We run car-body and casting lines in several plants, and our own fitters keep the robots going.
We need a floor-mounted six-axis industrial robot arm for heavy handling.

1. Volume: about 300 arms a year.
2. Lift 220 kg, with its centre up to 175 mm in front of the tool face. Reach 2,670 mm from the base's turning axis to the wrist centre. Work three shifts, at up to 45 °C.
3. Top speeds, from base to tool: 120, 100, 110, 140, 140 and 210°/s.
4. Turn ±180° on the base. Also carry a load back over the base without turning, to a wrist centre 1.4 m behind the turning axis and 1.5 m up.
5. Return to a taught point within 0.1 mm.
6. Tool face: ISO 9409-1-160-11-M12.
7. Existing floor plates: M24 anchors in two rows 653 mm apart, the front pair 336 mm and the rear pair 464 mm apart. The turning axis lies 320 mm behind the front row. Two 20 mm pins, 410 mm apart, stand 65 mm behind that row.
8. Take three 16 mm tool lines from base to tool, which must turn 360° with them connected.
9. Plug into our 400 V cabinets by rectangular connectors, sizes 24 B and 10 B.
10. Joints, motors and plugs to IP65.
11. If base, shoulder or elbow overruns at full speed, only cheap parts may suffer.
12. With power off, the arm holds its load and keeps its position count. A fitter can free any one axis, but never by a single slip.
13. Motors and gearboxes are changed in the cell and re-zeroed without a measuring system. Keep spares few.
14. At most 1,450 kg, for our hoists.
15. Mid-priced; uptime matters more than the last saving.
16. The maker is a machine builder with a jobbing foundry. Dedicated dies won't pay, and fitters assemble each arm with a hoist.

---

**What 220 kg asks of each joint**

The load weighs 2,158 N. The tool face lies 367 mm in front of axis 5, so the load's centre is 542 mm out and asks 2,158 × 0.542 = 1,170 N m of axes 4 and 5. With the forearm stretched, axis 3 sees 2,158 × 1.79 = 3,870 N m. At full reach axis 2 sees 2,158 × 2.81 = 6,070 N m. With the arm's own weight I estimate 1,220, 5,550 and 12,000 N m. Three-shift work means that holding torque should stay under each reducer's rating, which is a figure for life.

**Links that fold over the base**

The shoulder stands 400 mm out and 775 mm up. The lower arm is 1,050 mm long. The wrist centre lies 1,220 mm ahead of the elbow and 280 mm above it. With the lower arm 76° forward, the reach is 400 + 1,050 sin 76° + √(1,220² + 280²) = 2,670 mm.

A parallel link would let motor 3 sit low, but a parallel link works only between dead centres 180° apart. This elbow travels 235°, of which the rear pose takes about 142° upward from a level forearm. So the arm is serial, and motor 3 rides on the elbow.

**Twelve kilonewton-metres on a seven-kilonewton-metre shoulder**

Reducer 2 is rated at 7,000 N m, so it needs help. A coil spring with a suitably flat force, rising from 33 to 42 kN over 174 mm, would store about 17 kJ. At 2 J/cm³ that is 67 kg of spring steel.

Nitrogen does it with a 50 mm rod and 1.6 l of gas. At 170 bar it pushes with 33 kN. At full forward lean the rod has gone in 174 mm, the pressure is 170 × 1.6 / 1.26 = 216 bar, and 42 kN on a 203 mm lever gives 8.6 kN m. A hot, fast stroke into the buffer may reach 360 bar. The cast steel barrel, 64 mm inside and 90 mm outside, then carries 36 × (45² + 32²) / (45² − 32²) = 110 MPa.

The price is seals and a charge to look after. A gauge contact stops the robot below 140 bar. Axis 3 has no balancer; its 6,200 N m reducer holds the estimated 5,550 alone.

**Two motors, six reducers**

One motor of 39 N m serves axes 1 to 3, and one of 10.5 N m serves axes 4 to 6, which keeps spares few. At 85% efficiency axis 3 gets 39 × 195 × 0.85 = 6,460 N m, and axis 5 gets 10.5 × 180 × 0.85 = 1,606 N m. The reducers limit these to 6,200 and 1,600. The fastest large motor turns at 3,700 rpm (axis 2) and the fastest small one at 4,340 rpm (axis 4).

One arc-minute of free play moves the wrist 0.8 mm at full reach. I therefore buy cycloidal reducers, whose preloaded main bearings are also the joint bearings. Reducer 4 is chosen by tilt: an estimated 3,900 N m at rest against 6,000 allowed.

**Lines through the middle**

An outside loop at 0.4 m radius would pay out 1.3 m for each half turn of the base, and would snag. Axes 1 and 4 are hollow instead, with steel sleeves of 96 and 62 mm bore. Their motors stand beside the centre and drive through spur gears of 22:78 and 26:82 teeth. Between them, the tool lines run in a clamped conduit outside the lower arm.

The spur stage costs accuracy. On axis 1, 0.24 mm of backlash at 117 mm radius and behind 48:1 would take 0.11 mm at full reach. Its gears therefore mesh with 0.12 mm, which takes 0.06 mm, and reducer 1 sits as closely in the turret as reducer 2, since a loose seat would widen the mesh again.

**One cheek at the wrist**

A fork would put a second cheek where the tool hose passes. A single cheek leaves that side open, and the hose hangs there in a bow that gives axis 6 its length. Reducer 5 takes the sideways load: 1,170 N m from the payload against 4,000 allowed.

Motor 5 in line with axis 5 would stand 200 mm out of the cheek. It lies across the forearm instead and drives by a 40:60 toothed belt under a cover.

The forearm is A356-T6, because its weight hangs on axis 3. Its cheek is only 22 mm thick at the reducer, so two ribs 26 mm high run back beside the belt.

**Stops that spend themselves**

A rubber block peaks at twice its mean force. Steel boxes that fold at an even force spare the castings: 160 kN over 45 mm at the shoulder, and 210 kN over 20 mm at the elbow. Lugs on the lower arm press them against cast teeth, so the buffers' screws carry no blow.

A fixed post at the base would stop the turn about 14° short. A dog on the turret therefore pushes a sliding post, which reaches its pad 1.5° past 180°. The post bends in a crash and is replaced.

**Castings at 300 a year**

Base, turret, lower arm, elbow, gear housing and wrist body are sand-cast ductile iron. Welded boxes would need formed plates and many seams for the same curved, closed sections. Castings with pockets on all sides are poured in printed sand cores, so they need no dies. Machined faces carry 3 mm of stock and lie where a cutter can reach them. Shafts, flanges and gears are turned from steel; covers and plates on flat joints are laser-cut or simply cast.

**Joints that find their place again**

Each side of a reducer is centred by a pilot and clocked by one pin. Two tight round fits would fight over the scatter in their distance, so the pin enters a slot or has a diamond head. On axes 2 to 6, two reamed holes across the joint take a zeroing gauge. On axis 1 a pin slides down a groove in the dog into a hole in the base.

**Building and mending it**

Motors are built on the bench. Reducer 1 goes under the turret, which is lowered onto the base and bolted from inside it. Drive 2, lower arm, elbow, gear housing, forearm and wrist follow. The balancer is pinned in empty and then charged. Cables come last.

Motors 1 to 3 come off from outside with four screws each, once the arm is propped. For motor 2 the balancer must be emptied too: it lifts an unloaded arm with 8.6 kN m against 12.0 − 6.1 = 5.9. Motor 6 needs the wrist nose off. Reducer 1 needs the robot lifted from the floor, because its carrier screws are inside the base.

**Check against the brief**

- Payload and reach: geometry met. Axis 3 holds an estimated 90% of its rating, and axis 2 up to 6.0 of 7.0 kN m leaning forward; to be tested.
- Speeds: gearing suits them; motor heating over three shifts at 45 °C is to be tested, and the reducers' life has still to be worked out from your cycles.
- Full turn: met, ±180°; how long the cables bear the twist is to be tested.
- Rear pose: position met, at 32° of axis 2's 77° and 142° of axis 3's 164°. At full load axis 2 may hold an estimated 7.8 kN m against 7.0 rated, so continuous holding there is missed. The arm may pass through, but its brake would spare only the motor. Reducer 2 or the balancer must grow, unless you hold less there: what load, and how long?
- Repeatability: to be tested. The backlash of axis 1 takes 0.12 / 117 / 48 × 2,670 = 0.06 mm of the 0.1 mm.
- Tool face: met, with 11 M12 threads and a 12 mm pin hole on a 160 mm circle. Connectors: sizes 24 B and 10 B met; their contacts must be matched to your cabinets' pin plan, which I need.
- Floor pattern: met, with rows 320 + 333 = 653 mm apart, pairs of 336 and 464 mm, and pins 410 mm apart. One floor pin enters a round hole and the other a slot, so their distance may stray by 1 mm either way; two round holes might not fit existing plates.
- Tool lines: three fit, and the tool may turn ±200°; the hose's draw and wear are to be tested.
- IP65: seals are provided; to be tested. The base is open toward its floor plate.
- Overrun: to be tested at the base, where the post must bend, and at the shoulder, where an estimated 6.1 kJ meets the buffer's 160 × 0.045 = 7.2 kJ; a box that folds at 130 kN would take only 5.9 kJ. It is to be tested at the elbow too. There, with axis 4 turned, the wrist cover could meet the lower arm beyond 78°. The range therefore ends at 71°, and an estimated 3.2 kJ brings the arm to 71 + 6.1 = 77.1°, with the stop's gap and the buffer's cap included. At the base the load alone brings ½ × 220 × (3.21 × 2.09)² = 5.0 kJ; what the post takes must be worked out first. The shoulder's buffer tilts reducer 1 with 160 × 0.242 = 39 kN m against 20.5 allowed. The elbow's buffer slows the load by about 42 m/s², which tilts reducer 4 with 220 × 42 × 1.35 = 12 kN m against 6 allowed. Both need softer stops, whose longer fold shortens the range, or stronger reducers, unless their maker allows it in a crash.
- Power off: met. The axis 5 brake holds 12 × 180 / 0.85 = 2,540 N m against 1,220. A cell keeps the encoders counting for about 8.5 Ah / 0.2 mA = 42,500 h. Freeing a brake takes a sprung key and a button together, and 24 V from the cabinet. For a full power cut, each arm comes with a portable 24 V battery of 7 Ah on a 24 B plug (not in the model yet). It takes the place of the cabinet's plug, and can hold a large brake open for 7 / 2.1 = 3.3 hours.
- Service: missed for reducer 1, since the robot must be unbolted and lifted; the rest is to be tested. Base and turret must then be bolted to trestles, so that they neither hang over the fitter nor tip under the arm's weight; have your cells room? Where the trestles hold the turret has still to be worked out. Spares come to two motors, but six different reducers.
- Mass: estimated at about 1,200 kg, under 1,450; to be weighed.
- Price: not costed.

The forearm cheek is the structural weak spot. I estimate a stress amplitude near 68 MPa in hard cycles, where the casting bears about 70. It needs a fatigue test before release. A break would drop the load, so the cheek must first be thickened, to 70 / 1.5 = 47 MPa. That margin is missed. The thickness has still to be worked out, since the belt, motor 5 and the cover move out with the cheek's face.

**Open points**

- The model that follows still lacks the thicker cheek, the turret's fixings for the trestles, the portable battery, and the changes named above for the rear pose and the crash loads.
- They hold up its release, as do the sums and answers missing above.

design.py (build123d, millimetres) builds the pieces and their assembly, and ends with product, the parts list, where each made piece names the folder of its shop programs. Its other words: bodies: what moves as one, the first standing still; joins: how the copies of a body hold; joints: a tree, each at 0 in the pose drawn; stops: copies that meet at the end of a range; loops: pins that close a linkage; couples: gears, screws, belts and cables; springs: their two ends; cables: drawn only; order: each copy with the way it comes from, and how far; show: about six seconds of the product at work; stands: false if it is held, hung or bolted down; mounted: what a wall, door or bench holds; yearly: how many are made in a year; spec: the ratings, loads, sizes and flows of such a product; drives: what moves each axis; tools: tool points with their payload. Part 1 of 5:

FILE: design.py
"""Six-axis industrial robot arm: 220 kg at 2,670 mm, with a nitrogen balancer on axis 2."""

import math
from collections import defaultdict, namedtuple
from functools import cache
from types import SimpleNamespace as Sizes

from build123d import *


# ---------------------------------------------------------------- axes
SHOULDER_OUT, SHOULDER_UP = 400, 775
LOWER_ARM, ELBOW_UP, FOREARM = 1050, 280, 1220
WRIST_MODULE = 802  # from the forearm's root to axis 5
RANGES = {1: (-180, 180), 2: (-77, 76), 3: (-164, 71), 4: (-200, 200), 5: (-125, 125), 6: (-200, 200)}
SPEEDS = {1: 120, 2: 100, 3: 110, 4: 140, 5: 140, 6: 210}
PAYLOAD, LOAD_CENTRE = 220, 175  # kg, and how far its centre may lie in front of the tool face

# ---------------------------------------------------------------- shop sizes
STOCK = 3  # left on cast faces that are machined
LEAD = 0.8  # lead-in of pilots and seats
PILOT = 3  # depth of a pilot recess
PLAY, WIDE_PLAY = 0.04, 0.15  # comes off a spigot; off a wide one that enters a casting, or goes onto the milled seat of a bought one
TIGHT = 0.02  # goes onto a pressed shaft
PITCH = {3: 0.5, 4: 0.7, 5: 0.8, 6: 1, 8: 1.25, 10: 1.5, 12: 1.75, 16: 2, 20: 2.5}
TAP_DRILL = {3: 2.5, 4: 3.3, 5: 4.2, 6: 5, 8: 6.8, 10: 8.5, 12: 10.2, 16: 14, 20: 17.5}
CLEARANCE = {3: 3.4, 4: 4.5, 5: 5.5, 6: 6.6, 8: 9, 10: 11, 12: 13.5, 16: 17.5, 24: 26}
HEAD = {3: 5.5, 4: 7, 5: 8.5, 6: 10, 8: 13, 10: 16, 12: 18, 16: 24}
SOCKET = {3: 2.5, 4: 3, 5: 4, 6: 5, 8: 6, 10: 8, 12: 10, 16: 14}
COUNTERBORE = {4: 8, 5: 10, 6: 11, 8: 15, 10: 18, 12: 20, 16: 26}
WASHER = {6: (6.4, 12, 1.6), 10: (10.5, 20, 2), 12: (13, 24, 2.5), 16: (17, 30, 3)}  # ISO 7089

X, Y, Z = Vector(1, 0, 0), Vector(0, 1, 0), Vector(0, 0, 1)
FLIP = Rot(180, 0, 0)
ON = (Align.CENTER, Align.CENTER, Align.MIN)


# ---------------------------------------------------------------- drawing aids
def frame(origin, z, x=None):
    """A place with its z, and its x, along the given ways."""
    z = Vector(z)
    return Plane(origin, x_dir=x or (Y if abs(z.X) > 0.9 else X), z_dir=z).location


def up(z):
    return Pos(0, 0, z)


def polar(r, angle):
    return r * math.cos(math.radians(angle)), r * math.sin(math.radians(angle))


def circle_of(pcd, count, start=0):
    return [Pos(*polar(pcd / 2, start + 360 * k / count)) for k in range(count)]


def grid_of(xs, ys):
    return [Pos(x, y) for x in xs for y in ys]


def on(place, spots):
    return [place * spot for spot in spots]


def mirrored(half):
    """A closed outline from its half above the first axis."""
    return [*half, *[(p[0], -p[1], *p[2:]) for p in reversed(half) if p[1]]]


def rectangle(x0, x1, y0, y1, r=0):
    return [(x0, y0, r), (x1, y0, r), (x1, y1, r), (x0, y1, r)]


def centred(length, width, r=0):
    return rectangle(-length / 2, length / 2, -width / 2, width / 2, r)


def corners(points):
    """Start, middle, end, centre and turn of the arc at each corner (x, y, radius); a sharp corner has no centre."""
    for before, point, after in zip(points[-1:] + points, points, points[1:] + points[:1]):
        p, r = Vector(point[:2]), point[2] if len(point) > 2 else 0
        u, v = (Vector(before[:2]) - p).normalized(), (Vector(after[:2]) - p).normalized()
        half, inward = math.radians(u.get_angle(v)) / 2, (u + v).normalized()
        centre = p + inward * (r / math.sin(half))
        yield p + u * (r / math.tan(half)), centre - inward * r, p + v * (r / math.tan(half)), centre if r else None, -u.cross(v).Z


def outline(points, plane=Plane.XY):
    """The face within straight sides and rounded corners."""
    bends, edges = list(corners(list(points))), []
    for (start, middle, end, centre, _), following in zip(bends, bends[1:] + bends[:1]):
        if centre is not None:
            edges.append(Edge.make_three_point_arc(start, middle, end))
        if (following[0] - end).length > 1e-6:
            edges.append(Edge.make_line(end, following[0]))
    return plane * Face(Wire(edges))


def inset(points, wall):
    """An anticlockwise outline drawn in by a wall."""
    out = []
    for before, point, after in zip(points[-1:] + points, points, points[1:] + points[:1]):
        p = Vector(point[:2])
        m, n = (Z.cross(way.normalized()) for way in (p - Vector(before[:2]), Vector(after[:2]) - p))
        q = p + (m + n) * (wall / (1 + m.dot(n)))
        out.append((q.X, q.Y, max(point[2] - wall, 5)))
    return out


def side(y):
    """The plane at y, with x to the front and z up."""
    return Plane.XZ.offset(-y)


def level(z):
    return Plane.XY.offset(z)


def slab(points, y0, y1, edge=0):
    """A side outline carried from y0 to y1, with its edges rounded."""
    solid = Solid.extrude(outline(points, side(y0)), Y * (y1 - y0))
    return solid.fillet(edge, [e for face in solid.faces().filter_by(Plane.XZ) for e in face.edges()]) if edge else solid


def across(points):
    """A front outline (y, z), carried far along x."""
    return Solid.extrude(outline(points, Plane.YZ.offset(-1000)), X * 2000)


def block(points, z0, z1, edge=0):
    """A plan outline carried from z0 to z1, with its far edge rounded."""
    solid = Solid.extrude(outline(points, level(z0)), Z * (z1 - z0))
    return solid.fillet(edge, solid.faces().sort_by(Axis.Z)[-1 if z1 > z0 else 0].edges()) if edge else solid


def taper(*stations):
    """A drafted block through (z, plan outline) stations."""
    return Solid.make_loft([outline(points, level(z)).outer_wire() for z, points in stations], ruled=True)


def section(points):
    """A half section (r, z), to be revolved about z."""
    return outline(points, Plane.XZ)


def spun(points, place=Location()):
    return place * Solid.revolve(section(points), 360, Axis.Z)


def rod(d, z0, z1, place=Location()):
    return place * Solid.make_cylinder(d / 2, z1 - z0, level(z0))


def stepped(outside, inside=()):
    """The half section of a turned piece from its outer and inner (d, z) points, both listed upward."""
    inside = inside or [(0, outside[0][1]), (0, outside[-1][1])]
    return [(d / 2, z) for d, z in [*outside, *reversed(inside)]]


def span(d, z0, z1, low=0, high=0):
    """(d, z) points of one diameter; low and high chamfer its ends, a negative chamfer opens a bore."""
    return [*([(d - 2 * low, z0)] if low else []), (d, z0 + abs(low)), (d, z1 - abs(high)), *([(d - 2 * high, z1)] if high else [])]


def blend(piece, shapes, radius):
    """Adds shapes to the piece being built, with a fillet where they meet it."""
    add(shapes)
    fillet(piece.edges(Select.NEW), radius)


# ---------------------------------------------------------------- machined features
# A hole goes down from its place; a seat or pad stands on its floor and is open upward.
Hole = namedtuple("Hole", "at d depth thread pitch thread_depth reamed", defaults=(0, 0, 0, False))
Seat = namedtuple("Seat", "at d height cored mouth", defaults=(0, 0))
Pad = namedtuple("Pad", "at length width height")
Slot = namedtuple("Slot", "at length width height")  # with round ends and a lead-in
Groove = namedtuple("Groove", "at d width depth")  # in the face at its place
Undercut = namedtuple("Undercut", "at d height open", defaults=(False,))  # under metal that stays; open: the disc cutter comes in along its x
PAD_CORNER = 11
SQUEEZED = 0.8  # what a seal keeps of its thickness
POINT = 0.3  # a drill's point, as a part of its diameter


def drilled(places, d, depth, reamed=False):
    return [Hole(place, d, depth, reamed=reamed) for place in places]


def passing(places, m, depth):
    return drilled(places, CLEARANCE[m], depth + 1)


def tapped(places, m, depth, pitch=0):
    drill, pitch = (m - pitch, pitch) if pitch else (TAP_DRILL[m], PITCH[m])
    return [Hole(place, drill, depth + 3 * pitch, m, pitch, depth) for place in places]


def tapped_through(places, m, wall, pitch=0):
    return tapped(places, m, wall + 2.5 * (pitch or PITCH[m]), pitch)


def faced(place, d, cored=0):
    return [Seat(place, d, STOCK + 1, cored)]


def recess(place, d, depth, cored=0):
    """A pilot bore below the face at place."""
    return [Seat(place * up(-depth), d, depth + 0.5, cored, depth)]


def counterbored(places, m, depth, above=0.5):
    return [Seat(place * up(-depth), COUNTERBORE[m], depth + above) for place in places]


def spot_faced(places, m):
    """Bare, flat seats for screw heads, sunk into a cast face."""
    return [seat for place in places for seat in faced(place, COUNTERBORE[m])]


DOWEL, SMALL_DOWEL = Sizes(name="Dowel", d=10, length=24, set=14), Sizes(name="Small dowel", d=6, length=16, set=9)
LARGE_DOWEL = Sizes(name="Large dowel", d=20, length=40, set=22)
SLOT_FLOAT = 1  # each way along a dowel's slot
# A diamond pin clocks a bought piece, whose hole is round. Its head bears on two lands and floats along its x; its shank is a full press fit, so that it can't turn
DIAMOND, SMALL_DIAMOND = Sizes(name="Diamond pin", d=10, length=24, set=14, land=2), Sizes(name="Small diamond pin", d=6, length=16, set=9, land=1.2)


def dowel_seats(places, pin=DOWEL):
    """The dowel is pressed in here."""
    return drilled(places, pin.d, pin.set + 1, True)


def dowel_holes(places, pin=DOWEL):
    return drilled(places, pin.d, pin.length - pin.set + 1.5, True)


def dowel_slots(places, pin=DOWEL):
    """For a dowel that only clocks. The slot's x points at the pilot or dowel that centres the piece, so their distance may stray"""
    depth = pin.length - pin.set + 1.5
    return [Slot(place * up(-depth), pin.d + 2 * SLOT_FLOAT, pin.d + TIGHT + PLAY, depth) for place in places]


def zero_mark(place):
    """One of two holes across a joint: the zeroing gauge's two pins enter them only when the axis stands at 0"""
    return Hole(place, 6, 7, reamed=True)


def cutter(cut):
    if isinstance(cut, Pad):
        return cut.at * block(centred(cut.length, cut.width, PAD_CORNER), 0, cut.height)
    if isinstance(cut, Slot):
        wall = [(0, 0), (cut.height - LEAD, 0), (cut.height + 0.5, LEAD + 0.5)]
        return cut.at * taper(*[(z, centred(cut.length + 2 * out, cut.width + 2 * out, cut.width / 2 + out)) for z, out in wall])
    if isinstance(cut, Undercut):
        return rod(cut.d, 0, cut.height, cut.at)
    r = cut.d / 2
    if isinstance(cut, Groove):
        return spun(rectangle(r - cut.width / 2, r + cut.width / 2, -cut.depth, 0.5), cut.at)
    if isinstance(cut, Seat):
        wall = [(r, cut.mouth - LEAD), (r + LEAD + cut.height - cut.mouth, cut.height)] if cut.mouth else [(r, cut.height)]
        return spun([(0, 0), (r, 0), *wall, (0, cut.height)], cut.at)
    mouth = [(r, -cut.thread_depth), (cut.thread / 2, -cut.thread_depth), (cut.thread / 2, 0.5)] if cut.thread else [(r, 0.5)]
    if cut.reamed:
        mouth = [(r, -LEAD), (r + LEAD + 0.5, 0.5)]
    return spun([(0, -cut.depth - POINT * cut.d), (r, -cut.depth), *mouth, (0, 0.5)], cut.at)


def machine(cuts):
    """Cuts the faces and seats, then the holes, from the piece being built."""
    for kind in (Pad, Seat, Slot, Groove, Undercut, Hole):
        tools = [cutter(cut) for cut in cuts if isinstance(cut, kind)]
        if tools:
            add(tools, mode=Mode.SUBTRACT)


# ---------------------------------------------------------------- drive sizes
# Motors: z = 0 is the flange's face and the shaft points up. At top speed the windings induce some 350 V.
# wave: bore, sheet, working height and newtons of the washer that preloads both bearings.
# The brakes have their catalogue's stronger holding springs: with the gearing's friction they hold twice the load's torque or more.
LARGE = Sizes(
    name="Large", square=192, diagonal=194, flange_d=242, shield=20, pilot=130, pcd=215, bolt=12, bolt_length=35, o_ring=(132, 3, 4),
    shaft=32, shaft_length=60, shoulder=6, key=(10, 8, 50), end_screw=(10, 25), journal=35, bearing=("6207", 72, 17), wave=(63, 0.8, 3, 300), seal=(52, 7),
    stator=175, stack=100, windings=9, gap_d=130, rotor_bore=55, rated=39, peak=100, amps=(25, 64), stator_grams=8600, head_grams=490, rotor_grams=8000,
    brake=Sizes(torque=80, d=165, length=77.3, pcd=145, screw=(8, 90), flange=11, disc=11, plate=10, bore=30, key=(8, 7, 25), hub=48, hub_length=30, watts=50, grams=(7400, 570)),
    chamber=170, tie=(6, 25), tie_pcd=190, lid_screw=(4, 16), lid_pcd=181, washer=(42, 4), lead=15,
    socket=Sizes(size="M40", amps=70, thread=32, d=46, height=28, grams=240), socket_r=60)
SMALL = Sizes(
    name="Small", square=130, diagonal=130, flange_d=168, shield=16, pilot=110, pcd=145, bolt=8, bolt_length=30, o_ring=(112, 2, 2.5),
    shaft=19, shaft_length=36, shoulder=5, key=(6, 6, 25), end_screw=(6, 16), journal=25, bearing=("6005", 47, 12), wave=(39.2, 0.6, 2.2, 90), seal=(35, 7),
    stator=115, stack=65, windings=6.5, gap_d=87, rotor_bore=36, rated=10.5, peak=25, amps=(8.3, 20), stator_grams=2064, head_grams=168, rotor_grams=2270,
    brake=Sizes(torque=12, d=103, length=49.8, pcd=90, screw=(5, 60), flange=7, disc=7, plate=6, bore=19, key=(6, 6, 14), hub=30, hub_length=20, watts=25, grams=(1750, 144)),
    chamber=107, tie=(4, 20), tie_pcd=128, lid_screw=(4, 16), lid_pcd=119, washer=(26, 3), lead=10,
    socket=Sizes(size="M23", amps=30, thread=20, d=26, height=24, grams=70), socket_r=39)
MOTORS = {1: LARGE, 2: LARGE, 3: LARGE, 4: SMALL, 5: SMALL, 6: SMALL}
MOTOR_PILOT = 4  # depth of the recess that takes a motor


def reducer(size, ratio, rated, tilt, kg, output, case, flange, faces, length, case_bolts, output_bolts, bore, pilot=PILOT, grease=0):
    """z = 0 is the output's face, and the unit lies above it. Bolts: thread, length, count, circle, first angle.
    tilt: the moment that its main bearings may carry, N m. pilot: how deep its output is centred. grease: the radius of the passage through it."""
    return Sizes(size=size, ratio=ratio, rated=rated, tilt=tilt, kg=kg, output=output, case=case, flange=flange, faces=faces, length=length,
                 case_bolts=case_bolts, output_bolts=output_bolts, bore=bore, pilot=pilot, grease=grease,
                 pin=DOWEL if case > 220 else SMALL_DOWEL, diamond=DIAMOND if case > 220 else SMALL_DIAMOND)


# At rest, with the load's centre at its furthest, axis 3 holds up to 5,550 N m, and axes 4 and 5 hold 1,220.
# Reducer 4 is chosen by its bearings: forearm, wrist and load tilt it with up to 3,900 N m at rest.
REDUCERS = {
    1: reducer("400C", 48, 3920, 20500, 84, 330, 380, 440, (20, 46), 88, (12, 45, 18, 410, 10), (16, 55, 12, 270, 15), 170, grease=104),
    2: reducer("700N", 222, 7000, 15000, 100, 290, 340, 395, (25, 55), 150, (12, 50, 18, 368, 10), (16, 55, 18, 230, 10), 56, 6, 55),
    3: reducer("size 630", 195, 6200, 11000, 65, 230, 274, 325, (25, 50), 150, (12, 45, 16, 300, 11.25), (16, 55, 15, 170, 0), 56, 6, 42),
    4: reducer("C55", 59, 3100, 6000, 40, 206, 240, 284, (24, 48), 112, (10, 40, 16, 262, 11.25), (12, 45, 12, 176, 15), 110, grease=68),
    5: reducer("160N", 120, 1600, 4000, 18, 174, 202, 238, (20, 40), 70, (8, 35, 12, 221, 15), (10, 35, 15, 124, 0), 26),
    6: reducer("60N", 100, 600, 2000, 9, 132, 154, 183, (18, 35), 70, (8, 35, 12, 169, 15), (10, 25, 6, 104, 0), 34)}
IN_LINE = (2, 3, 6)  # the motor carries the reducer's input gear; the two seats are finished on one axis
CLOSE = (1, *IN_LINE)  # these cases sit closely; on axis 1 a loose seat would widen the mesh of the spur gears
SUNK_CASE = 4  # its seat lies too deep for the cutter of a slot, so a diamond pin clocks this case
CASE_PILOT = 20  # length of the bore that centres a reducer's case
EFFICIENCY = 0.85


def case_spots(n):
    _, _, count, pcd, start = REDUCERS[n].case_bolts
    return circle_of(pcd, count, start)


def output_spots(n):
    _, _, count, pcd, start = REDUCERS[n].output_bolts
    return circle_of(pcd, count, start)


def case_dowel(n):
    return Pos(REDUCERS[n].case_bolts[3] / 2, 0)


def output_dowel(n):
    """Between the first two screws; on axis 5, inside their washers."""
    _, _, count, pcd, start = REDUCERS[n].output_bolts
    return Rot(0, 0, start + 180 / count) * Pos(40 if n == 5 else pcd / 2, 0)


def grease_way(n):
    return Pos(REDUCERS[n].grease, 0)


def motor_spots(m):
    return circle_of(m.pcd, 4, 45)


def case_face(place, n):
    """The face that the case of reducer n, standing at place, is bolted to."""
    return place * up(REDUCERS[n].faces[1]) * FLIP


def case_seat(place, n, face_d):
    r, face = REDUCERS[n], case_face(place, n)
    cored, depth = r.case - 2 * STOCK, r.case_bolts[1] - (r.faces[1] - r.faces[0]) + 3
    return [*faced(face, face_d, cored), *recess(face, r.case + WIDE_PLAY * (n not in CLOSE), CASE_PILOT + 1, cored), *tapped(on(face, case_spots(n)), r.case_bolts[0], depth),
            *(dowel_holes if n == SUNK_CASE else dowel_slots)([face * case_dowel(n)], r.pin)]


def case_chamber(n, depth):
    """The cored room of reducer n below its face: a lip for the pilot, and a relief behind it."""
    lip, relief = REDUCERS[n].case / 2 - STOCK, REDUCERS[n].case / 2 + STOCK
    return [(0, STOCK + 1), (lip, STOCK + 1), (lip, 3 - CASE_PILOT), (relief, -CASE_PILOT - 0.5), (relief, -depth, 8), (0, -depth)]


def output_seat(place, n, face_d, cored, grip):
    r = REDUCERS[n]
    return [*faced(place * up(r.pilot), face_d, cored), *recess(place * up(r.pilot), r.output + WIDE_PLAY, r.pilot, cored), *passing(on(place, output_spots(n)), r.output_bolts[0], grip),
            *dowel_seats([place * output_dowel(n)], r.diamond)]


def motor_seat(place, m, cored):
    """For the motor at place; the threads are blind."""
    seat, depth = place * FLIP, m.bolt_length - m.shield + 1.5 * PITCH[m.bolt]
    return [*faced(seat, m.flange_d + 8, cored), *recess(seat, m.pilot, MOTOR_PILOT, cored), *tapped(on(seat, motor_spots(m)), m.bolt, depth)]


PLUG = (12, 1.5, 12)  # thread, pitch and length of a grease plug, DIN 908


def plug_hole(place, depth):
    return Hole(place, PLUG[0] - PLUG[1], depth, PLUG[0], PLUG[1], PLUG[2] + 3)


def grease_port(place, depth):
    return [Seat(place, 36, STOCK + 1), plug_hole(place, depth)]


EARTH = {4: Sizes(lug=0.8, screw=6, wire=2.5), 6: Sizes(lug=1, screw=10, wire=4)}  # by thread


def earth_holes(places, m):
    return tapped(places, m, EARTH[m].screw - EARTH[m].lug + 1.5 * PITCH[m])


# Spur stages of the hollow axes: module, pinion teeth, wheel teeth; face and hub sizes.
SPUR = {1: Sizes(module=3, pinion=22, wheel=78, face=26, hub=50, bore=120, bolts=(8, 30, 6, 146), sleeve=(110, 96), sleeve_length=175, lead=(3, 8), seal=(130, 12)),
        4: Sizes(module=2, pinion=26, wheel=82, face=17, hub=34, bore=76, bolts=(6, 20, 6, 93), sleeve=(70, 62), sleeve_length=180, lead=(2, 5.5), seal=(90, 10))}

# A sleeve's collar lies in a recess, and the reducer's output presses an O-ring onto it.
COLLAR, SLEEVE_CORD = Sizes(wider=12, thick=8), 3.5
SLEEVE_SEAT = COLLAR.thick + SQUEEZED * SLEEVE_CORD


def collar_d(n):
    return SPUR[n].sleeve[0] + COLLAR.wider


def centres(n):
    return SPUR[n].module * (SPUR[n].pinion + SPUR[n].wheel) / 2


# Conduit clamp: x runs from the conduit toward the harness, z out of the mounting face.
CONDUIT_D, HARNESS_D = 84, 34
CLAMP = Sizes(width=36, split=54, harness=68, ear=-57, tail=98, rim=9, screw=6, foot_screw=8)


def clamp_seat(place):
    middle = (CLAMP.harness + CLAMP.tail) / 2
    return [Pad(place * Pos(middle, 0), 76, 56, STOCK + 1), *tapped([place * Pos(CLAMP.harness, 0)], CLAMP.foot_screw, 15), *tapped([place * Pos(CLAMP.tail, 0)], CLAMP.screw, 13)]


def clamp_boss(place, height):
    foot, top = (rectangle(CLAMP.harness - 13 - k, CLAMP.tail + 11 + k, -19 - k, 19 + k, 8) for k in (4, 0))
    return place * taper((-height, foot), (STOCK, top))


# An end stop: a lug of the lower arm presses a buffer against a cast tooth; the screws only keep the buffer there.
# The controller slows each axis ahead of its range's end. If that fails, it drops the brake there, which bites 50 ms later. A buffer's polyurethane cap takes a slow touch;
# in a crash its steel box folds at an even force, and is then renewed. Stretched out and loaded, at full speed, axis 2 brings 6.1 kJ and axis 3 brings 3.2:
# they stand within 10.6 and 6.1 degrees of the range's end, with fold to spare and before the folded forearm, or its wrist cover with axis 4 turned, meets the lower arm
STOP_GAP = 1  # degrees beyond the range
BUFFER_WIDTH, BUFFER_FOOT, BUFFER_CAP, BUFFER_SCREW = 46, 8, 8, (10, 25)
# lug: its angle and half its width, degrees. wall, kN, fold: the box's sheet, force and travel
SHOULDER_STOP = Sizes(buffer="Shoulder buffer", r=242, length=80, height=76, tooth=(45, 75), lug=20, half=9, wall=3.5, kN=160, fold=45)
ELBOW_STOP = Sizes(buffer="Stop buffer", r=196, length=60, height=48, tooth=(50, 65), lug=-86, half=12, wall=4, kN=210, fold=20)
TOOTH = BUFFER_WIDTH + 2


def radial(centre, r, angle):
    """On a face that looks toward -y, r from a centre; x points outward."""
    x, z = polar(1, angle)
    return frame(Vector(centre) + Vector(x, 0, z) * r, -Y, Vector(x, 0, z))


def rim(centre, r, angle):
    """On a rim about y, looking outward."""
    x, z = polar(1, angle)
    return frame(Vector(centre) + Vector(x, 0, z) * r, (x, 0, z), Y)


def stop_places(stop, centre, travels):
    """Where the lug's side meets the buffers after the two travels; the buffer lies toward the way along y."""
    return [(radial(centre, stop.r, stop.lug + travel + way * (stop.half + STOP_GAP)), way) for travel, way in zip(sorted(travels), (-1, 1))]


def buffer_place(stop, place, way):
    return place * frame((0, way * stop.height, TOOTH - BUFFER_WIDTH / 2), Y * -way)


def buffer_spots(stop):
    return grid_of([-stop.length / 4, stop.length / 4], [0])


def stop_tooth(stop, place, way, root, inward):
    """The tooth, and its root below the face, which runs so far inward."""
    half, front, (outer, inner) = stop.length / 2, stop.height - STOCK, (stop.height + t for t in stop.tooth)
    tooth, foot = [(-half, front), (half, front), (half, outer, 8), (-half, inner, 8)], [(-half - inward, 0), (half + 2, front - 8, 8), (half + 2, outer + 2, 10), (-half - 2 * inward, inner + inward)]
    return [place * block([(x, way * y, *corner) for x, y, *corner in points], *ends) for points, ends in ((tooth, (-10, TOOTH, 0)), (foot, (-1, -root, 6)))]


def stop_cuts(stop, place, way):
    return [Pad(place * Pos(0, way * (stop.height - 12), 0.5), stop.length + 24, 24, TOOTH + 0.5), *tapped(on(buffer_place(stop, place, way), buffer_spots(stop)), BUFFER_SCREW[0], 21)]


def lug_outline(stop):
    return mirrored([(x, (stop.r + x) * math.tan(math.radians(stop.half)), 5) for x in (stop.length / 2, 2 - stop.length / 2)])


# ---------------------------------------------------------------- base
BASE_TOP, BASE_CEILING, FOOT = 275, 244, 38
REDUCER_1 = up(BASE_TOP - PILOT)
FOOT_PLAN = mirrored([(362, 215, 26), (110, 278, 150), (-377, 278, 26)])
ANCHORS = [Pos(x, s * y) for x, y in ((320, 168), (-333, 232)) for s in (-1, 1)]
ANCHOR_SEATS = on(up(FOOT - STOCK), ANCHORS)
BASE_CONE = [(0, 30), (268, 30), (254, 205, 30), (222, 250, 20), (196, 254), (192, BASE_TOP + STOCK), (0, BASE_TOP + STOCK)]
BASE_ROOM = [(0, -10), (250, -10), (235, 196, 20), (200, BASE_CEILING - STOCK, 15), (0, BASE_CEILING - STOCK)]
FINGERS = [15 * k for k in range(24) if 1 < k < 10 or 14 < k < 23]  # a stop that limits the swing is keyed between two of them, and screwed to both
FINGER_SEATS = [Pos(*polar(232, angle), BASE_TOP - 5) for angle in FINGERS]
# The end stop of axis 1: the dog takes a slider along a track, so that it can pass 180 degrees either way before the slider meets a pad.
# It bears three times the drive's peak torque; a crash at full speed bends the slider's post, which is then renewed
TRACK = Sizes(at=Pos(-302, 0, BASE_TOP - 5), size=(100, 328), width=42, depth=20, travel=83, pad=25, keeper=10, spots=[*grid_of([-36, 36], [-48, 48]), *grid_of([-36], [-130, 130])])
SLIDER = Sizes(foot=(TRACK.width - 0.6, 70), thick=TRACK.depth - 0.5, post=(26, 40), height=56)
TRACK_LENGTH = 2 * (TRACK.travel + TRACK.pad) + SLIDER.foot[1]
FLOOR_PIN, FLOOR_SLOT = (frame((255, y, 2), -Z, Y) for y in (-205, 205))  # two 20 mm pins of the floor plate locate the robot; the slot lets their distance stray
BASE_EYES = [*[Pos(190, y, FOOT) for y in (-228, 228)], *[Pos(-258, y, 204) for y in (-222, 222)]]  # for M20 swivel eyes
BASE_ZERO = Pos(321, 0, 256)  # the zeroing pin slides down the dog's middle groove into this hole
BASE_DRAIN = up(BASE_CEILING) * grease_way(1) * FLIP
PANEL = frame((-445, 0, 142), -X)  # the connector face; x runs across, y down
PANEL_SIZE, PANEL_OPENING = (300, 190), (250, 140)
PANEL_SPOTS = grid_of([-138, 0, 138], [-83, 83])
BASE_PLUG = frame((362, 0, 165), X)  # lets the old grease out of reducer 1, by a hose
BASE_WALL = 26  # at that plug
GRIP = Sizes(d=156, thick=16, spots=circle_of(140, 4, 45))  # holds the cables under the sleeve
BASE_EARTHS = [frame((-92, y, BASE_CEILING), -Z, -X) for y in (-62, 62)]
BASE_CUTS = [
    *[seat for spot in ANCHOR_SEATS for seat in faced(spot, 46)], *passing(ANCHOR_SEATS, 24, FOOT), *drilled([FLOOR_PIN], 20, 22, True), Slot(FLOOR_SLOT * up(-22), 20 + 2 * SLOT_FLOAT, 20 + PLAY, 22),
    Seat(BASE_PLUG, 36, STOCK + 1), *tapped_through([BASE_PLUG], PLUG[0], BASE_WALL, PLUG[1]), *output_seat(REDUCER_1, 1, 400, SPUR[1].sleeve[1], BASE_TOP - PILOT - BASE_CEILING),
    *recess(REDUCER_1, collar_d(1), SLEEVE_SEAT, SPUR[1].sleeve[1]),
    Seat(up(BASE_CEILING) * FLIP, 304, STOCK + 1, SPUR[1].sleeve[1]), *tapped(on(up(BASE_CEILING) * FLIP, GRIP.spots), 6, 11), *earth_holes(BASE_EARTHS, 6),
    *[seat for spot in ANCHORS for seat in faced(spot * FLIP, 92)],
    *tapped_through(BASE_EYES[:2], 20, FOOT - 2), *tapped(BASE_EYES[2:], 20, 32), *drilled([BASE_ZERO], 10, 12, True), plug_hole(BASE_DRAIN, 30),
    *[seat for spot in FINGER_SEATS for seat in faced(spot, 44)], *tapped(FINGER_SEATS, 12, 20),
    Pad(TRACK.at, TRACK.size[0] + 16, TRACK.size[1] + 16, STOCK + 1), Pad(TRACK.at * up(-TRACK.depth), TRACK.width, TRACK_LENGTH, TRACK.depth + 0.5), *tapped(on(TRACK.at, TRACK.spots), 10, 23),
    Pad(PANEL, PANEL_SIZE[0] + 24, PANEL_SIZE[1] + 24, STOCK + 1), *tapped(on(PANEL, PANEL_SPOTS), 6, 14)]


def base_room():
    """Under the cone, the post, the buttresses and the connector box."""
    return [spun(BASE_ROOM), taper((-10, rectangle(150, 340, -122, 122, 14)), (232, rectangle(150, 335, -54, 54, 14))),
            taper((-10, rectangle(-262, -10, -254, 254, 12)), (164, rectangle(-256, -42, -238, 238, 12))),
            taper((-10, rectangle(-418, -150, -162, 162, 12)), (236, rectangle(-404, -150, -147, 147, 12)))]


@cache
def cast_base():
    with BuildPart() as base:
        extrude(outline(FOOT_PLAN, level(2)), FOOT - 2, dir=Z, taper=2)
        add([rod(80, -STOCK, 10, spot) for spot in ANCHORS])
        blend(base, spun(BASE_CONE), 10)
        blend(base, taper((20, rectangle(-250, 14, -275, 275, 16)), (184, rectangle(-244, -22, -264, 264, 16))), 3)  # side buttresses
        blend(base, taper((20, rectangle(150, 359, -136, 136, 30)), (256, rectangle(150, 354, -68, 68, 30))), 3)  # front post
        blend(base, [Rot(0, 0, angle) * taper((20, rectangle(200, 352, -30, 30, 14)), (140, rectangle(200, 254, -16, 16, 14))) for angle in (-37, 37)], 10)  # gussets
        add(taper((2, rectangle(-440, -150, -182, 182, 20)), (256, rectangle(-424, -150, -166, 166, 20))))  # connector box
        add(taper((20, rectangle(-284, -236, -268, 268, 20)), (204, rectangle(-278, -238, -250, 250, 18))))  # ribs beside the rear anchors
        add([Rot(0, 0, angle) * taper((204, rectangle(220, 252.5, -14, 14, 5)), (BASE_TOP - 5 + STOCK, rectangle(180, 250, -12, 12, 5))) for angle in FINGERS])
        add(TRACK.at * taper((-20, centred(TRACK.size[0] + 2, TRACK.size[1] + 2, 12)), (STOCK, centred(*TRACK.size, 12))))
        add(PANEL * block(centred(*PANEL_SIZE, 14), -30, STOCK))
        add(rod(34, -14, STOCK, BASE_PLUG))
        for room in base_room():
            add(room, mode=Mode.SUBTRACT)
        add(PANEL * block(centred(*PANEL_OPENING, 14), -50, 10), mode=Mode.SUBTRACT)
        add(rod(SPUR[1].sleeve[1], 200, 300), mode=Mode.SUBTRACT)
    return base.part


def make_base():
    with BuildPart() as base:
        add(cast_base())
        machine(BASE_CUTS)
    return base.part


# ---------------------------------------------------------------- turret
SKIRT_D, DECK, CEILING = 450, 435, 410
SKIRT_FOOT = BASE_TOP - PILOT + REDUCERS[1].faces[1]
SHOULDER = Vector(SHOULDER_OUT, 0, SHOULDER_UP)
REDUCER_2 = frame(SHOULDER - Y * 140, Y)
DRUM_FACE, DRUM_BACK, DRUM_FACE_D = -85, 45, 430
DRUM = [(0, DRUM_FACE - STOCK), (212, DRUM_FACE - STOCK, 6), (208, 22, 18), (140, DRUM_BACK), (122, DRUM_BACK + STOCK), (0, DRUM_BACK + STOCK)]
MOTOR_1_ANGLE = 120
MOTOR_1 = Rot(0, 0, MOTOR_1_ANGLE) * Pos(centres(1), 0, DECK + STOCK) * FLIP
MOTOR_2 = frame(SHOULDER + Y * DRUM_BACK, -Y)
WEB = [(-205, 425), (190, 425), (330, 700), (330, 965), (-245, 695, 30), (-296, 690, 12), (-296, 560, 12), (-240, 545, 30)]
WEB_WINDOW = [(-42, 430), (112, 430), (112, 822, 34), (-42, 750, 34)]
WEB_Y = (-82, -28)
WEB_BEAD = [(-228, 699), (-216, 683), (200, 878), (200, 900)]  # the web's upper edge stands out on the near side
WEB_RIBS = [(-178, -140, -134), (-80, -46, -185)]  # rear, front and toe; they take the balancer's thrust
# The pedestal is a closed box, which carries the arm's swing into the skirt. Its far side leans in toward the drum
PEDESTAL = [(135, 415), (200, 415), (452, 574, 30), (400, 775), (215, 880, 20), (135, 760, 40)]
PEDESTAL_ACROSS = [(-79, 400), (110, 400), (110, 500, 60), (18, 700, 60), (18, 900), (-79, 900)]
PEDESTAL_ROOM = [(155, 458, 12), (228, 458, 12), (390, 562, 12), (250, 640, 20), (200, 760, 12), (155, 740, 12)]
PEDESTAL_ROOM_ACROSS = [(-58, 440), (90, 440), (90, 496, 40), (-2, 696, 80), (-2, 900), (-58, 900)]
PEDESTAL_PRINT = frame((222, 0, 545), Y)  # the core comes out here
BRACKET_FACE = frame((-170, -95, 626), -Y)
BRACKET_SPOTS = grid_of([50, 95], [-34, 0, 34])
BRACKET_DOWELS = grid_of([-88, 12], [0])  # the front one takes the balancer's thrust, up to 70 kN, in shear; the rear one, in a slot, keeps the bracket from turning
DOG_FACE = frame((285, 0, 395), X)
DOG_SPOTS = grid_of([-27, 27], [-50, 36])
DOG_PAD, TONGUE = (-72, 58), Sizes(width=30, depth=16, play=0.06)  # the pad's lower and upper edge
DOG_MIDDLE, DOG_PAD_LENGTH = DOG_FACE * Pos(0, sum(DOG_PAD) / 2), DOG_PAD[1] - DOG_PAD[0]
SHOULDER_STOPS = stop_places(SHOULDER_STOP, SHOULDER + Y * DRUM_FACE, [-end for end in RANGES[2]])
TURRET_CLAMP = frame((-33, -300, 521), -Y, -Z)
TURRET_PLUGS = [frame((0, SKIRT_D / 2, 385), Y), *[frame(SHOULDER + Vector(204, -25, z), X) for z in (-60, 60)]]
TURRET_VENT = MOTOR_1 * FLIP * Pos(-30, -107)  # lets the air out at the first fill
TURRET_EYE = rim(SHOULDER - Y * 30, 210, 80)  # for a lifting eye
DRUM_STRIPS, STRIP_SPOTS = [rim(SHOULDER - Y * 30, 214, angle) for angle in (38, -4)], grid_of([-28, 0, 28], [0])  # for brackets
WEB_PAD = frame((-186, sum(WEB_Y) / 2, 729), (-0.425, 0, 0.905), Y)
TURRET_CUTS = [
    *case_seat(REDUCER_1, 1, SKIRT_D + 10), *recess(up(CEILING) * FLIP, SPUR[1].seal[0], SPUR[1].seal[1] + 0.5, SPUR[1].bore),
    *motor_seat(MOTOR_1, LARGE, 80), plug_hole(TURRET_VENT, 30),
    *case_seat(REDUCER_2, 2, DRUM_FACE_D), *motor_seat(MOTOR_2, LARGE, 70),
    Pad(BRACKET_FACE, 272, 140, STOCK + 1), *tapped(on(BRACKET_FACE, BRACKET_SPOTS), 16, 30), *dowel_seats(on(BRACKET_FACE, BRACKET_DOWELS), LARGE_DOWEL),
    Pad(DOG_MIDDLE, 118, DOG_PAD_LENGTH + 4, STOCK + 1), Pad(DOG_MIDDLE * up(-TONGUE.depth), TONGUE.width, DOG_PAD_LENGTH + 2 * PAD_CORNER, TONGUE.depth + 0.5),
    *tapped(on(DOG_FACE, DOG_SPOTS), 12, 24),
    *[cut for stop in SHOULDER_STOPS for cut in stop_cuts(SHOULDER_STOP, *stop)], zero_mark(rim(SHOULDER - Y * 68, 211.3, SHOULDER_STOP.lug)), *tapped([TURRET_EYE], 16, 22),
    *tapped(on(DRUM_STRIPS[0], STRIP_SPOTS), 6, 12), *tapped(on(WEB_PAD, grid_of([0], [-16, 16])), 8, 14),
    *clamp_seat(TURRET_CLAMP), *[cut for place in TURRET_PLUGS for cut in grease_port(place, 48)]]


@cache
def cast_turret():
    with BuildPart() as turret:
        add(spun([(0, SKIRT_FOOT - STOCK), (SKIRT_D / 2, SKIRT_FOOT - STOCK), (SKIRT_D / 2 - 2, DECK, 14), (0, DECK)]))
        add([spun([(0, SKIRT_FOOT - 10), (22, SKIRT_FOOT - 10), (21, SKIRT_FOOT + 32, 18), (0, SKIRT_FOOT + 32)], spot) for spot in circle_of(SKIRT_D + 10, 18)[1:]], mode=Mode.SUBTRACT)
        blend(turret, spun([(0, -STOCK), (121, -STOCK), (124, 28, 6), (0, 28)], MOTOR_1), 10)
        blend(turret, slab(WEB, *WEB_Y, 6) - slab(WEB_WINDOW, -100, 0), 10)
        add(slab([(*p, 5) for p in WEB_BEAD], WEB_Y[0] - 11, WEB_Y[0] + 12, 4))
        add([taper((DECK - 10, rectangle(x0, x1, toe, -60, 8)), (552, rectangle(x0, x1, -90, -60, 8))) for x0, x1, toe in WEB_RIBS])
        add(slab(PEDESTAL, -79, 110, 8) & across(PEDESTAL_ACROSS))
        add(spun(DRUM, frame(SHOULDER, Y)))
        blend(turret, BRACKET_FACE * block(rectangle(-122, 122, -56, 56, 12), -20, STOCK), 10)
        blend(turret, DOG_FACE * taper((-90, rectangle(-51, 51, DOG_PAD[0], DOG_PAD[1] + 4, 10)), (STOCK, rectangle(-48, 48, *DOG_PAD, 10))), 3)
        add(slab(rectangle(227, 256, 360, 417, 10), -30, 60), mode=Mode.SUBTRACT)
        cutter_room = rod(DRUM_FACE_D + 4, STOCK, 60, case_face(REDUCER_2, 2))
        add([solid - cutter_room for stop in SHOULDER_STOPS for solid in stop_tooth(SHOULDER_STOP, *stop, 64, 30)])
        add((slab(PEDESTAL_ROOM, -58, 90) & across(PEDESTAL_ROOM_ACROSS)) - rod(390, -100, 100, frame(SHOULDER, Y)) + rod(70, 0, 130, PEDESTAL_PRINT), mode=Mode.SUBTRACT)
        add(clamp_boss(TURRET_CLAMP, 70))
        add(slab(rectangle(-53, -13, 380, 462, 8), -262, -196, 6))
        add([rod(32, -12, STOCK, place) for place in TURRET_PLUGS])
        add([*[place * block(centred(92, 26, 4), -10, 0, 2) for place in DRUM_STRIPS], WEB_PAD * block(centred(36, 60, 8), -12, 0, 2)])
        add(spun(case_chamber(1, CEILING - SKIRT_FOOT), case_face(REDUCER_1, 1)), mode=Mode.SUBTRACT)
        add(spun(case_chamber(2, 100), case_face(REDUCER_2, 2)), mode=Mode.SUBTRACT)
        add([rod(SPUR[1].bore, 400, DECK + 10), rod(80, -10, 40, MOTOR_1), rod(70, -10, 40, MOTOR_2)], mode=Mode.SUBTRACT)
    return turret.part


def make_turret():
    with BuildPart() as turret:
        add(cast_turret())
        machine(TURRET_CUTS)
    return turret.part


# ---------------------------------------------------------------- lower arm, about axis 2
ARM = Pos(SHOULDER)
ARM_WALL = 15
# z, rear and front at the widest line, rear and front of the outer face, y of the inner and the outer face
ARM_ROWS = [(-160, 70, 246, 180, 236, -142, -322), (-50, 50, 284, 162, 272, -142, -332), (60, -10, 290, 156, 268, -142, -337),
            (170, -80, 262, 138, 224, -143, -350), (280, -96, 232, 100, 184, -146, -370), (390, -90, 206, 56, 156, -153, -387),
            (500, -90, 184, 22, 135, -164, -395), (610, -98, 165, -10, 119, -171, -395), (720, -117, 151, -55, 115, -172, -387),
            (830, -139, 143, -98, 116, -172, -366), (940, -146, 139, -114, 116, -170, -318), (1050, -138, 138, -108, 108, -166, -252)]
CRANK, BALANCER_Y = 215, -245
# The balancer swings in a slot that is open to the rear and downward; its roof clears the barrel through the overrun
ARM_SLOT = [(283, 17, 52), (-186, 722), (-186, -220), (196, -220)]
ARM_NOSE = [(-300, -138), (290, -138, 100), (320, 0), (330, -200), (-300, -200)]
HUB_2, HUB_3 = ARM.inverse() * REDUCER_2, frame((0, -150, LOWER_ARM), Y)
HUB_GRIP = 28
CRANK_FACE = frame((CRANK, -340, 0), -Y)
# A pin's shoulder clamps the bearing's inner ring against a sleeve on the floor of the bore, so the cast cheeks locate nothing
PIN_D, PIN_BORE, PIN_SLEEVE, EYE_GAP = 40, 46, 28, 46
PIVOT_BEARING = Sizes(width=40, sleeve=46, ball=53, outer_width=22)  # it lets the bracket twist under load
CRANK_DEPTH = BALANCER_Y - CRANK_FACE.position.Y  # from the face to the bearing's middle
ARM_CLAMPS = [frame((66, -394, 270), -Y), frame((32, -400, 680), -Y)]
ARM_LUG = radial((0, -92, 0), SHOULDER_STOP.r, SHOULDER_STOP.lug) * FLIP
ELBOW_LUG = radial((0, -108, LOWER_ARM), ELBOW_STOP.r, ELBOW_STOP.lug)
ARM_EYE = rim((0, -180, LOWER_ARM), 150, 90)  # for a lifting eye
HARNESS_PORT = frame((48, -362, 440), (-0.35, 0.45, 0.82), (-0.82, -0.56, 0))  # behind the conduit
# Spare threads for the dressing: two bars across the outer face, and two bosses.
ARM_BARS, BAR_SPOTS = [frame((60, -401, 572), -Y), frame((48, -395, 724), -Y)], grid_of([-40, 40], [0])
ARM_BOSSES = [frame((180, -365, 208), -Y), frame((84, -341, 912), -Y)]
ARM_POCKET = [(-36, 262, 12), (34, 318, 14), (-36, 408, 8)]  # in the inner cheek
ARM_EARTH = frame((0, HUB_3.position.Y - HUB_GRIP, LOWER_ARM - 63), -Y)


def pin_bore(face, depth):
    return drilled([face], PIN_BORE, depth + PIVOT_BEARING.width / 2 + PIN_SLEEVE, True)


ARM_CUTS = [
    *output_seat(HUB_2, 2, 380, 150, HUB_GRIP), *output_seat(HUB_3, 3, 310, 110, HUB_GRIP),
    *faced(HUB_2 * up(-HUB_GRIP) * FLIP, 262, 150), *faced(HUB_3 * up(-HUB_GRIP) * FLIP, 200, 110), *earth_holes([ARM_EARTH], 6),
    *faced(ARM_LUG, 130), *faced(CRANK_FACE, 92), *pin_bore(CRANK_FACE, CRANK_DEPTH), *tapped_through([frame((CRANK, ARM_ROWS[2][5], 0), Y)], 10, 46),
    *[cut for place in ARM_CLAMPS for cut in clamp_seat(place)], *tapped([ARM_EYE], 16, 24),
    *tapped([*[spot for place in ARM_BARS for spot in on(place, BAR_SPOTS)], *ARM_BOSSES], 8, 12),
    *[zero_mark(rim(centre, stop.r + stop.length / 2, stop.lug)) for centre, stop in (((0, -115, 0), SHOULDER_STOP), ((0, -135, LOWER_ARM), ELBOW_STOP))]]


def arm_section(rear, front, outer_rear, outer_front, inner, outer):
    return [(outer_rear, outer, 14), (outer_front, outer, 14), (front, inner - 42, 26), (front - 34, inner, 14), (rear + 34, inner, 14), (rear, inner - 42, 22)]


def arm_loft(rows, wall=0):
    return Solid.make_loft([outline(inset(arm_section(*row[1:]), wall), level(row[0])).outer_wire() for row in rows])

@cache
def cast_lower_arm():
    face, seat = REDUCERS[2].pilot + STOCK, -HUB_GRIP - STOCK
    room = arm_loft(ARM_ROWS[3:11], ARM_WALL) - slab([(393, -110), (-290, 914), (-290, -110)], -450, -100) - rod(330, -300, 50, HUB_3)
    with BuildPart() as arm:
        add(arm_loft(ARM_ROWS) - slab(ARM_NOSE, -400, -100))
        add(spun([(0, face), (184, face, 4), (186, -20), (184, -50), (0, -50)], HUB_2))
        add(spun([(0, face), (148, face, 4), (151, -34, 60), (120, -114, 6), (0, -114)], HUB_3))
        add(slab(ARM_SLOT, BALANCER_Y - 59, BALANCER_Y + 61), mode=Mode.SUBTRACT)
        add(room, mode=Mode.SUBTRACT)
        blend(arm, [rod(76, -30, STOCK, CRANK_FACE), rod(72, -165, -20, CRANK_FACE)], 10)
        add(rod(84, BALANCER_Y - EYE_GAP / 2, BALANCER_Y + EYE_GAP / 2, frame((CRANK, 0, 0), Y)), mode=Mode.SUBTRACT)
        add(spun([(0, seat), (134, seat, 3), (135, -46), (152, -60), (152, -300), (0, -300)], HUB_2), mode=Mode.SUBTRACT)
        add(spun([(0, seat), (103, seat, 3), (105, -118), (121, -140), (124, -300), (0, -300)], HUB_3), mode=Mode.SUBTRACT)
        add([rod(150, -60, 20, HUB_2), rod(110, -60, 20, HUB_3), HARNESS_PORT * block(rectangle(-31, 80, -31, 31, 30), -90, 50)], mode=Mode.SUBTRACT)
        add(slab([(-40, 775, 26), (84, 775, 26), (84, 880, 16), (-84, 880, 16)], -420, -300), mode=Mode.SUBTRACT)  # the harness leaves here
        add([clamp_boss(place, height) for place, height in zip(ARM_CLAMPS, (36, 30))])
        add([*[place * block(centred(110, 28, 8), -15, 0, 3) for place in ARM_BARS], *[spun([(0, -20), (15, -20), (14, 0, 3), (0, 0)], place) for place in ARM_BOSSES]])
        add(slab(ARM_POCKET, BALANCER_Y + 55, BALANCER_Y + 71), mode=Mode.SUBTRACT)
        blend(arm, ARM_LUG * block(lug_outline(SHOULDER_STOP), -86, STOCK), 4)  # meets the shoulder's buffers
        blend(arm, ELBOW_LUG * block(lug_outline(ELBOW_STOP), 0, 74), 8)  # and the elbow's
    return arm.part


def make_lower_arm():
    with BuildPart() as arm:
        add(cast_lower_arm())
        machine(ARM_CUTS)
    return arm.part


# ---------------------------------------------------------------- elbow housing, about axis 3
ELBOW = ARM * up(LOWER_ARM)
ELBOW_REDUCER = up(-LOWER_ARM) * HUB_3
ELBOW_FACE, ELBOW_BACK, ELBOW_FRONT, ELBOW_WALL = -100, 35, 234, 15
MOTOR_3 = frame((0, ELBOW_BACK, 0), -Y)
ELBOW_DRUM = [(-186, -190, 180), (150, -190, 170), (228, 110, 40), (222, 200), (-135, 200), (-192, 50, 100)]
ELBOW_HEAD = [(-150, 150, 14), (226, 150, 14), (226, 436, 14), (-8, 436, 96)]
ELBOW_PLAN = [(-170, -84, 5), (110, -154, 5), (300, -154, 5), (300, 200, 5), (-170, 200, 5)]  # the head narrows to the rear
GEAR_FACE = frame((ELBOW_FRONT, 0, ELBOW_UP), X)  # x runs to the far side, y up
GEAR_FLANGE = rectangle(-160, 195, -160, 160, 44)
GEAR_SPOTS = [Pos(x, s * y) for x, y in ((-140, 100), (-100, 140), (100, 140), (160, 140)) for s in (-1, 1)]
GEAR_DOWELS = [Pos(-142, 0), Pos(130, -140)]
GEAR_SLOT = frame(GEAR_DOWELS[1].position, -Z, GEAR_DOWELS[0].position - GEAR_DOWELS[1].position)
ELBOW_STOPS, ELBOW_SWING = stop_places(ELBOW_STOP, (0, ELBOW_FACE - STOCK, 0), RANGES[3]), 470
ELBOW_CLAMP = frame((210, -164, 400), -Y, -Z)
ELBOW_LUGS = [Pos(x, 0, 478) for x in (34, 186)]  # for the extra arm load, and for lifting eyes
ELBOW_PLUG, ELBOW_VENT = frame((0, -35, -190), -Z), frame((0, ELBOW_BACK, 108), Y)
ELBOW_STRIP, ELBOW_STRIP_SPOTS = frame((170, -162, 277), -Y), grid_of([0], [-46, 46])  # beside the near window, for a bracket
ELBOW_INLET = frame((199, -30, -25), X)
JUNCTION, JUNCTION_BOX, JUNCTION_SPOTS = frame((112, -20, 421), -Z), (110, 80, 36), grid_of([-30, 30], [0])  # the harness splits here
JUNCTION_SCREWS = on(JUNCTION * up(-ELBOW_WALL) * FLIP, JUNCTION_SPOTS)
ELBOW_CUTS = [
    *case_seat(ELBOW_REDUCER, 3, 330), *motor_seat(MOTOR_3, LARGE, 70), plug_hole(ELBOW_VENT, 30),
    Pad(GEAR_FACE * Pos(17.5, 0), 375, 340, STOCK + 1), *tapped(on(GEAR_FACE, GEAR_SPOTS), 12, 27), *dowel_seats(on(GEAR_FACE, GEAR_DOWELS)),
    *[cut for stop in ELBOW_STOPS for cut in stop_cuts(ELBOW_STOP, *stop)], zero_mark(rim((0, -80, 0), 190.5, ELBOW_STOP.lug)),
    *[hole for place in ELBOW_LUGS for hole in tapped(on(place, grid_of([0], [-40, 40])), 10, 18)],
    *clamp_seat(ELBOW_CLAMP), *grease_port(ELBOW_PLUG, 54), *grease_port(ELBOW_INLET, 66), *passing(JUNCTION_SCREWS, 5, ELBOW_WALL),
    *tapped(on(ELBOW_STRIP, ELBOW_STRIP_SPOTS), 8, 12)]


@cache
def cast_elbow_housing():
    near, hub, flange = ELBOW_FACE - STOCK, frame((0, 0, 0), Y), GEAR_FACE * block(GEAR_FLANGE, -40, STOCK)
    room = slab(inset(ELBOW_HEAD, ELBOW_WALL), -135, 95, 4) & block(inset(ELBOW_PLAN, ELBOW_WALL), 100, 500)
    room += slab([(60, 0), (184, 0, 8), (209, 100, 20), (209, 180), (60, 180)], -80, 8, 4)
    with BuildPart() as housing:
        add(slab(ELBOW_HEAD, -150, 110, 12) & block(ELBOW_PLAN, 100, 500))
        add(flange)
        add(rod(ELBOW_SWING, -200, near, hub), mode=Mode.SUBTRACT)  # the lower arm's hub turns here
        add(slab(ELBOW_DRUM, near, ELBOW_BACK - 2, 8))
        blend(housing, rod(242, -STOCK, 10, MOTOR_3), 4)
        add(slab([(96, -128, 10), (168, -112, 60), (224, 108, 40), (220, 170), (190, 170), (186, 100, 40), (146, -70, 60)], 10, 92, 4))  # guards the motor
        blend(housing, [place * taper((-52, rectangle(-24, 24, -66, 66, 12)), (0, rectangle(-16, 16, -58, 58, 12))) for place in ELBOW_LUGS], 4)
        add(ELBOW_STRIP * taper((-16, centred(30, 128, 8)), (0, centred(24, 122, 6))))
        add([clamp_boss(ELBOW_CLAMP, 18), *[rod(32, -16, STOCK, place) for place in (ELBOW_PLUG, ELBOW_INLET)]])
        add(room - [rod(ELBOW_SWING + 44, -200, near + 30, hub), rod(326, -200, ELBOW_BACK + 5, hub), flange], mode=Mode.SUBTRACT)
        add(GEAR_FACE * block(rectangle(-118, 179, -112, 118, 36), -60, 10), mode=Mode.SUBTRACT)
        add(slab([(-59, 252, 16), (130, 252, 16), (130, 352, 16), (-12, 352, 16)], -170, -70), mode=Mode.SUBTRACT)  # near window
        add(slab([(-85, 196, 20), (186, 196, 20), (186, 396, 20), (16, 396, 20)], 80, 130), mode=Mode.SUBTRACT)  # far window
        add(GEAR_FACE * block(rectangle(-70, 70, -70, 90, 30), -400, -200), mode=Mode.SUBTRACT)  # rear window
        add([solid for stop in ELBOW_STOPS for solid in stop_tooth(ELBOW_STOP, *stop, 22, 10)])
        add(spun(case_chamber(3, ELBOW_BACK - ELBOW_FACE - 28), case_face(ELBOW_REDUCER, 3)), mode=Mode.SUBTRACT)
        add(rod(70, -10, 40, MOTOR_3), mode=Mode.SUBTRACT)
    return housing.part


def make_elbow_housing():
    with BuildPart() as housing:
        add(cast_elbow_housing())
        machine(ELBOW_CUTS)
    return housing.part


# ---------------------------------------------------------------- gear housing of axis 4, on the elbow's front face
GEAR_HOUSING = ELBOW * GEAR_FACE
GEAR_LENGTH, GEAR_WALL, GEAR_PLATE, GEAR_RING, PINION_ROOM = 157, 16, 24, 288, 62
REDUCER_4 = up(GEAR_LENGTH + 6) * FLIP
MOTOR_4 = Pos(centres(4), 0)
GEAR_HEADS = on(up(GEAR_PLATE - STOCK), GEAR_SPOTS)
GEAR_LUG = frame((-159, 0, GEAR_LENGTH - 13), -X, Y)  # on the near side of the ring
GEAR_PLUG, GEAR_VENT = frame((0, -146, 56), -Y), Pos(-70, 70) * FLIP
GEAR_CUTS = [
    Pad(Pos(17.5, 0) * FLIP, 375, 340, STOCK + 1), *recess(FLIP, SPUR[4].seal[0], SPUR[4].seal[1] + 0.5, SPUR[4].bore),
    *recess(MOTOR_4 * FLIP, SMALL.pilot, MOTOR_PILOT, PINION_ROOM), *tapped_through(on(MOTOR_4 * FLIP, motor_spots(SMALL)), SMALL.bolt, GEAR_PLATE),  # the gear leaves no room for blind threads
    *faced(up(GEAR_LENGTH), 316, GEAR_RING), *case_seat(REDUCER_4, 4, GEAR_RING - 2), zero_mark(frame((0, 154.3, GEAR_LENGTH - 50), Y)),
    *spot_faced(GEAR_HEADS, 12), *passing(on(FLIP, GEAR_SPOTS), 12, GEAR_PLATE), *dowel_holes([GEAR_DOWELS[0] * FLIP]), *dowel_slots([GEAR_SLOT]),
    *grease_port(GEAR_PLUG, 42), *tapped_through([GEAR_VENT], PLUG[0], GEAR_WALL, PLUG[1])]


@cache
def cast_gear_housing():
    end, seat = GEAR_LENGTH + STOCK, case_face(REDUCER_4, 4)
    with BuildPart() as housing:
        add(taper((-STOCK, inset(GEAR_FLANGE, 1)), (GEAR_PLATE - 4, GEAR_FLANGE)))
        add(block(GEAR_FLANGE, GEAR_PLATE - 4, GEAR_PLATE, 3))
        blend(housing, spun([(0, 10), (146, 10), (144, 96), (154.5, 98, 2), (153, end), (0, end)]), 10)
        blend(housing, spun([(0, 10), (47, 10), (46, 66, 14), (0, 66)], MOTOR_4), 10)  # round the pinion
        add([rod(32, -12, STOCK, GEAR_PLUG), GEAR_LUG * block(centred(40, 22, 5), -10, 0, 2)])
        add(rod(GEAR_RING, STOCK, 60, seat), mode=Mode.SUBTRACT)
        add(spun(case_chamber(4, seat.position.Z - GEAR_WALL), seat), mode=Mode.SUBTRACT)
        add(spun([(0, GEAR_WALL), (128, GEAR_WALL, 8), (128, 60, 8), (100, 68), (0, 68)]), mode=Mode.SUBTRACT)
        add([rod(PINION_ROOM, -10, 52, MOTOR_4), rod(SPUR[4].bore, -10, 30)], mode=Mode.SUBTRACT)
    return housing.part


def make_gear_housing():
    with BuildPart() as housing:
        add(cast_gear_housing())
        machine(GEAR_CUTS)
    return housing.part


# ---------------------------------------------------------------- forearm and its cover, about axis 5
WRIST = ELBOW * Pos(FOREARM, 0, ELBOW_UP)
ROOT = frame((-WRIST_MODULE, 0, 0), X)
ROOT_D, ROOT_FLANGE, ROOT_PILOT = 298, 34, 220
ROOT_PCD, ROOT_SCALLOP = 272, 63
ROOT_BORE = REDUCERS[4].output_bolts[3] + HEAD[12] + 2 * 6  # as cast, it stays 6 clear of the adapter's screw heads
ROOT_ANGLES = [90 * k + angle for k in range(4) for angle in (20, 45, 70)]  # three screws between two ribs
ROOT_SPOTS, ROOT_DOWEL = [Pos(*polar(ROOT_PCD / 2, angle)) for angle in ROOT_ANGLES], Pos(ROOT_PCD / 2, 0)
# x, near and far side, half height, fullness (2 is an ellipse); side wall, and the roof and floor, which grow into the two chords that carry the cheek
FOREARM_ROWS = [(-780, -124, 124, 124, 2, 10, 10), (-700, -116, 116, 115, 2.1, 12, 10), (-620, -116, 113, 108, 2.3, 13, 11), (-540, -124, 112, 104, 2.7, 13, 11), (-460, -145, 112, 104, 3.4, 12, 12),
                (-380, -158, 112, 108, 4.2, 11, 14), (-300, -160, 110, 113, 4.6, 11, 18), (-220, -160, 104, 118, 4.8, 11, 26), (-140, -160, 96, 123, 4.8, 11, 36), (-60, -160, 90, 127, 4.8, 11, 40)]
FOREARM_WINDOW = mirrored([(-478, 24, 22), (-676, 66, 51)])
FOREARM_MOUTH = [(-410, 150), (-234, 0, 200), (-160, -88, 110), (-60, -132, 30), (40, -132), (40, 150)]  # the wrist and the hose swing here
CHEEK_Y, CHEEK_INSIDE, CHEEK_R = -170, -122, 130
CHEEK = mirrored([(CHEEK_R, 142, 122), (-400, 90, 30)])
CHEEK_FACE = frame((0, CHEEK_Y, 0), -Y)
COVER_SPOTS = [*grid_of([-247, -107, 36], [-91, 91]), *grid_of([-384, 107], [0])]
REDUCER_5 = frame((0, -148, 0), Y)
BELT = Sizes(pitch=5, teeth=155, width=20, small=40, large=60, centres=262, back=1.168, land=0.572)  # HTD 5M
MOTOR_PLATE = Sizes(length=184, width=144, thickness=8, depth=20, spots=grid_of([-77, 77], [-56, 56]), travel=4)
MOTOR_5 = CHEEK_FACE * Pos(-BELT.centres, 0, -MOTOR_PLATE.depth)
CARRIER_GRIP = 11
# Two ribs under the cover carry the wrist's side load from the reducer's screws back to the chords. They pass between the belt and the cover's middle lobes
CHEEK_RIB = Sizes(rear=-165, front=13, inner=50, outer=98, height=26, ramp=22, draft=1, fillet=3, lobe_room=44, screw_room=154)
RIB_LOBES = [spot for spot in COVER_SPOTS if CHEEK_RIB.rear < spot.position.X < CHEEK_RIB.front]
MARK_PAD, TOP_PAD = frame((-474, -152, 0), -Y), Pos(-500, -30, 107)
RIM_SPOTS = [rim((0, CHEEK_Y + 12, 0), CHEEK_R + 2, angle) for angle in (-18, 18)]  # threads for a bracket, closed by set screws
HOSE_PAD, CLIP_SPOTS = frame((-438, 117, 0), Y, Z), grid_of([-13, 13], [-21, 21])  # the tool hose is clamped here
LEAD_PAD = HOSE_PAD * Pos(-62, 0)  # and the two leads of motor 6 here
LEAD_CLAMP = Sizes(size=(44, 20), height=18, ways=(5, -6), spots=grid_of([-17, 17], [0]))  # ways: of the power and the signal lead
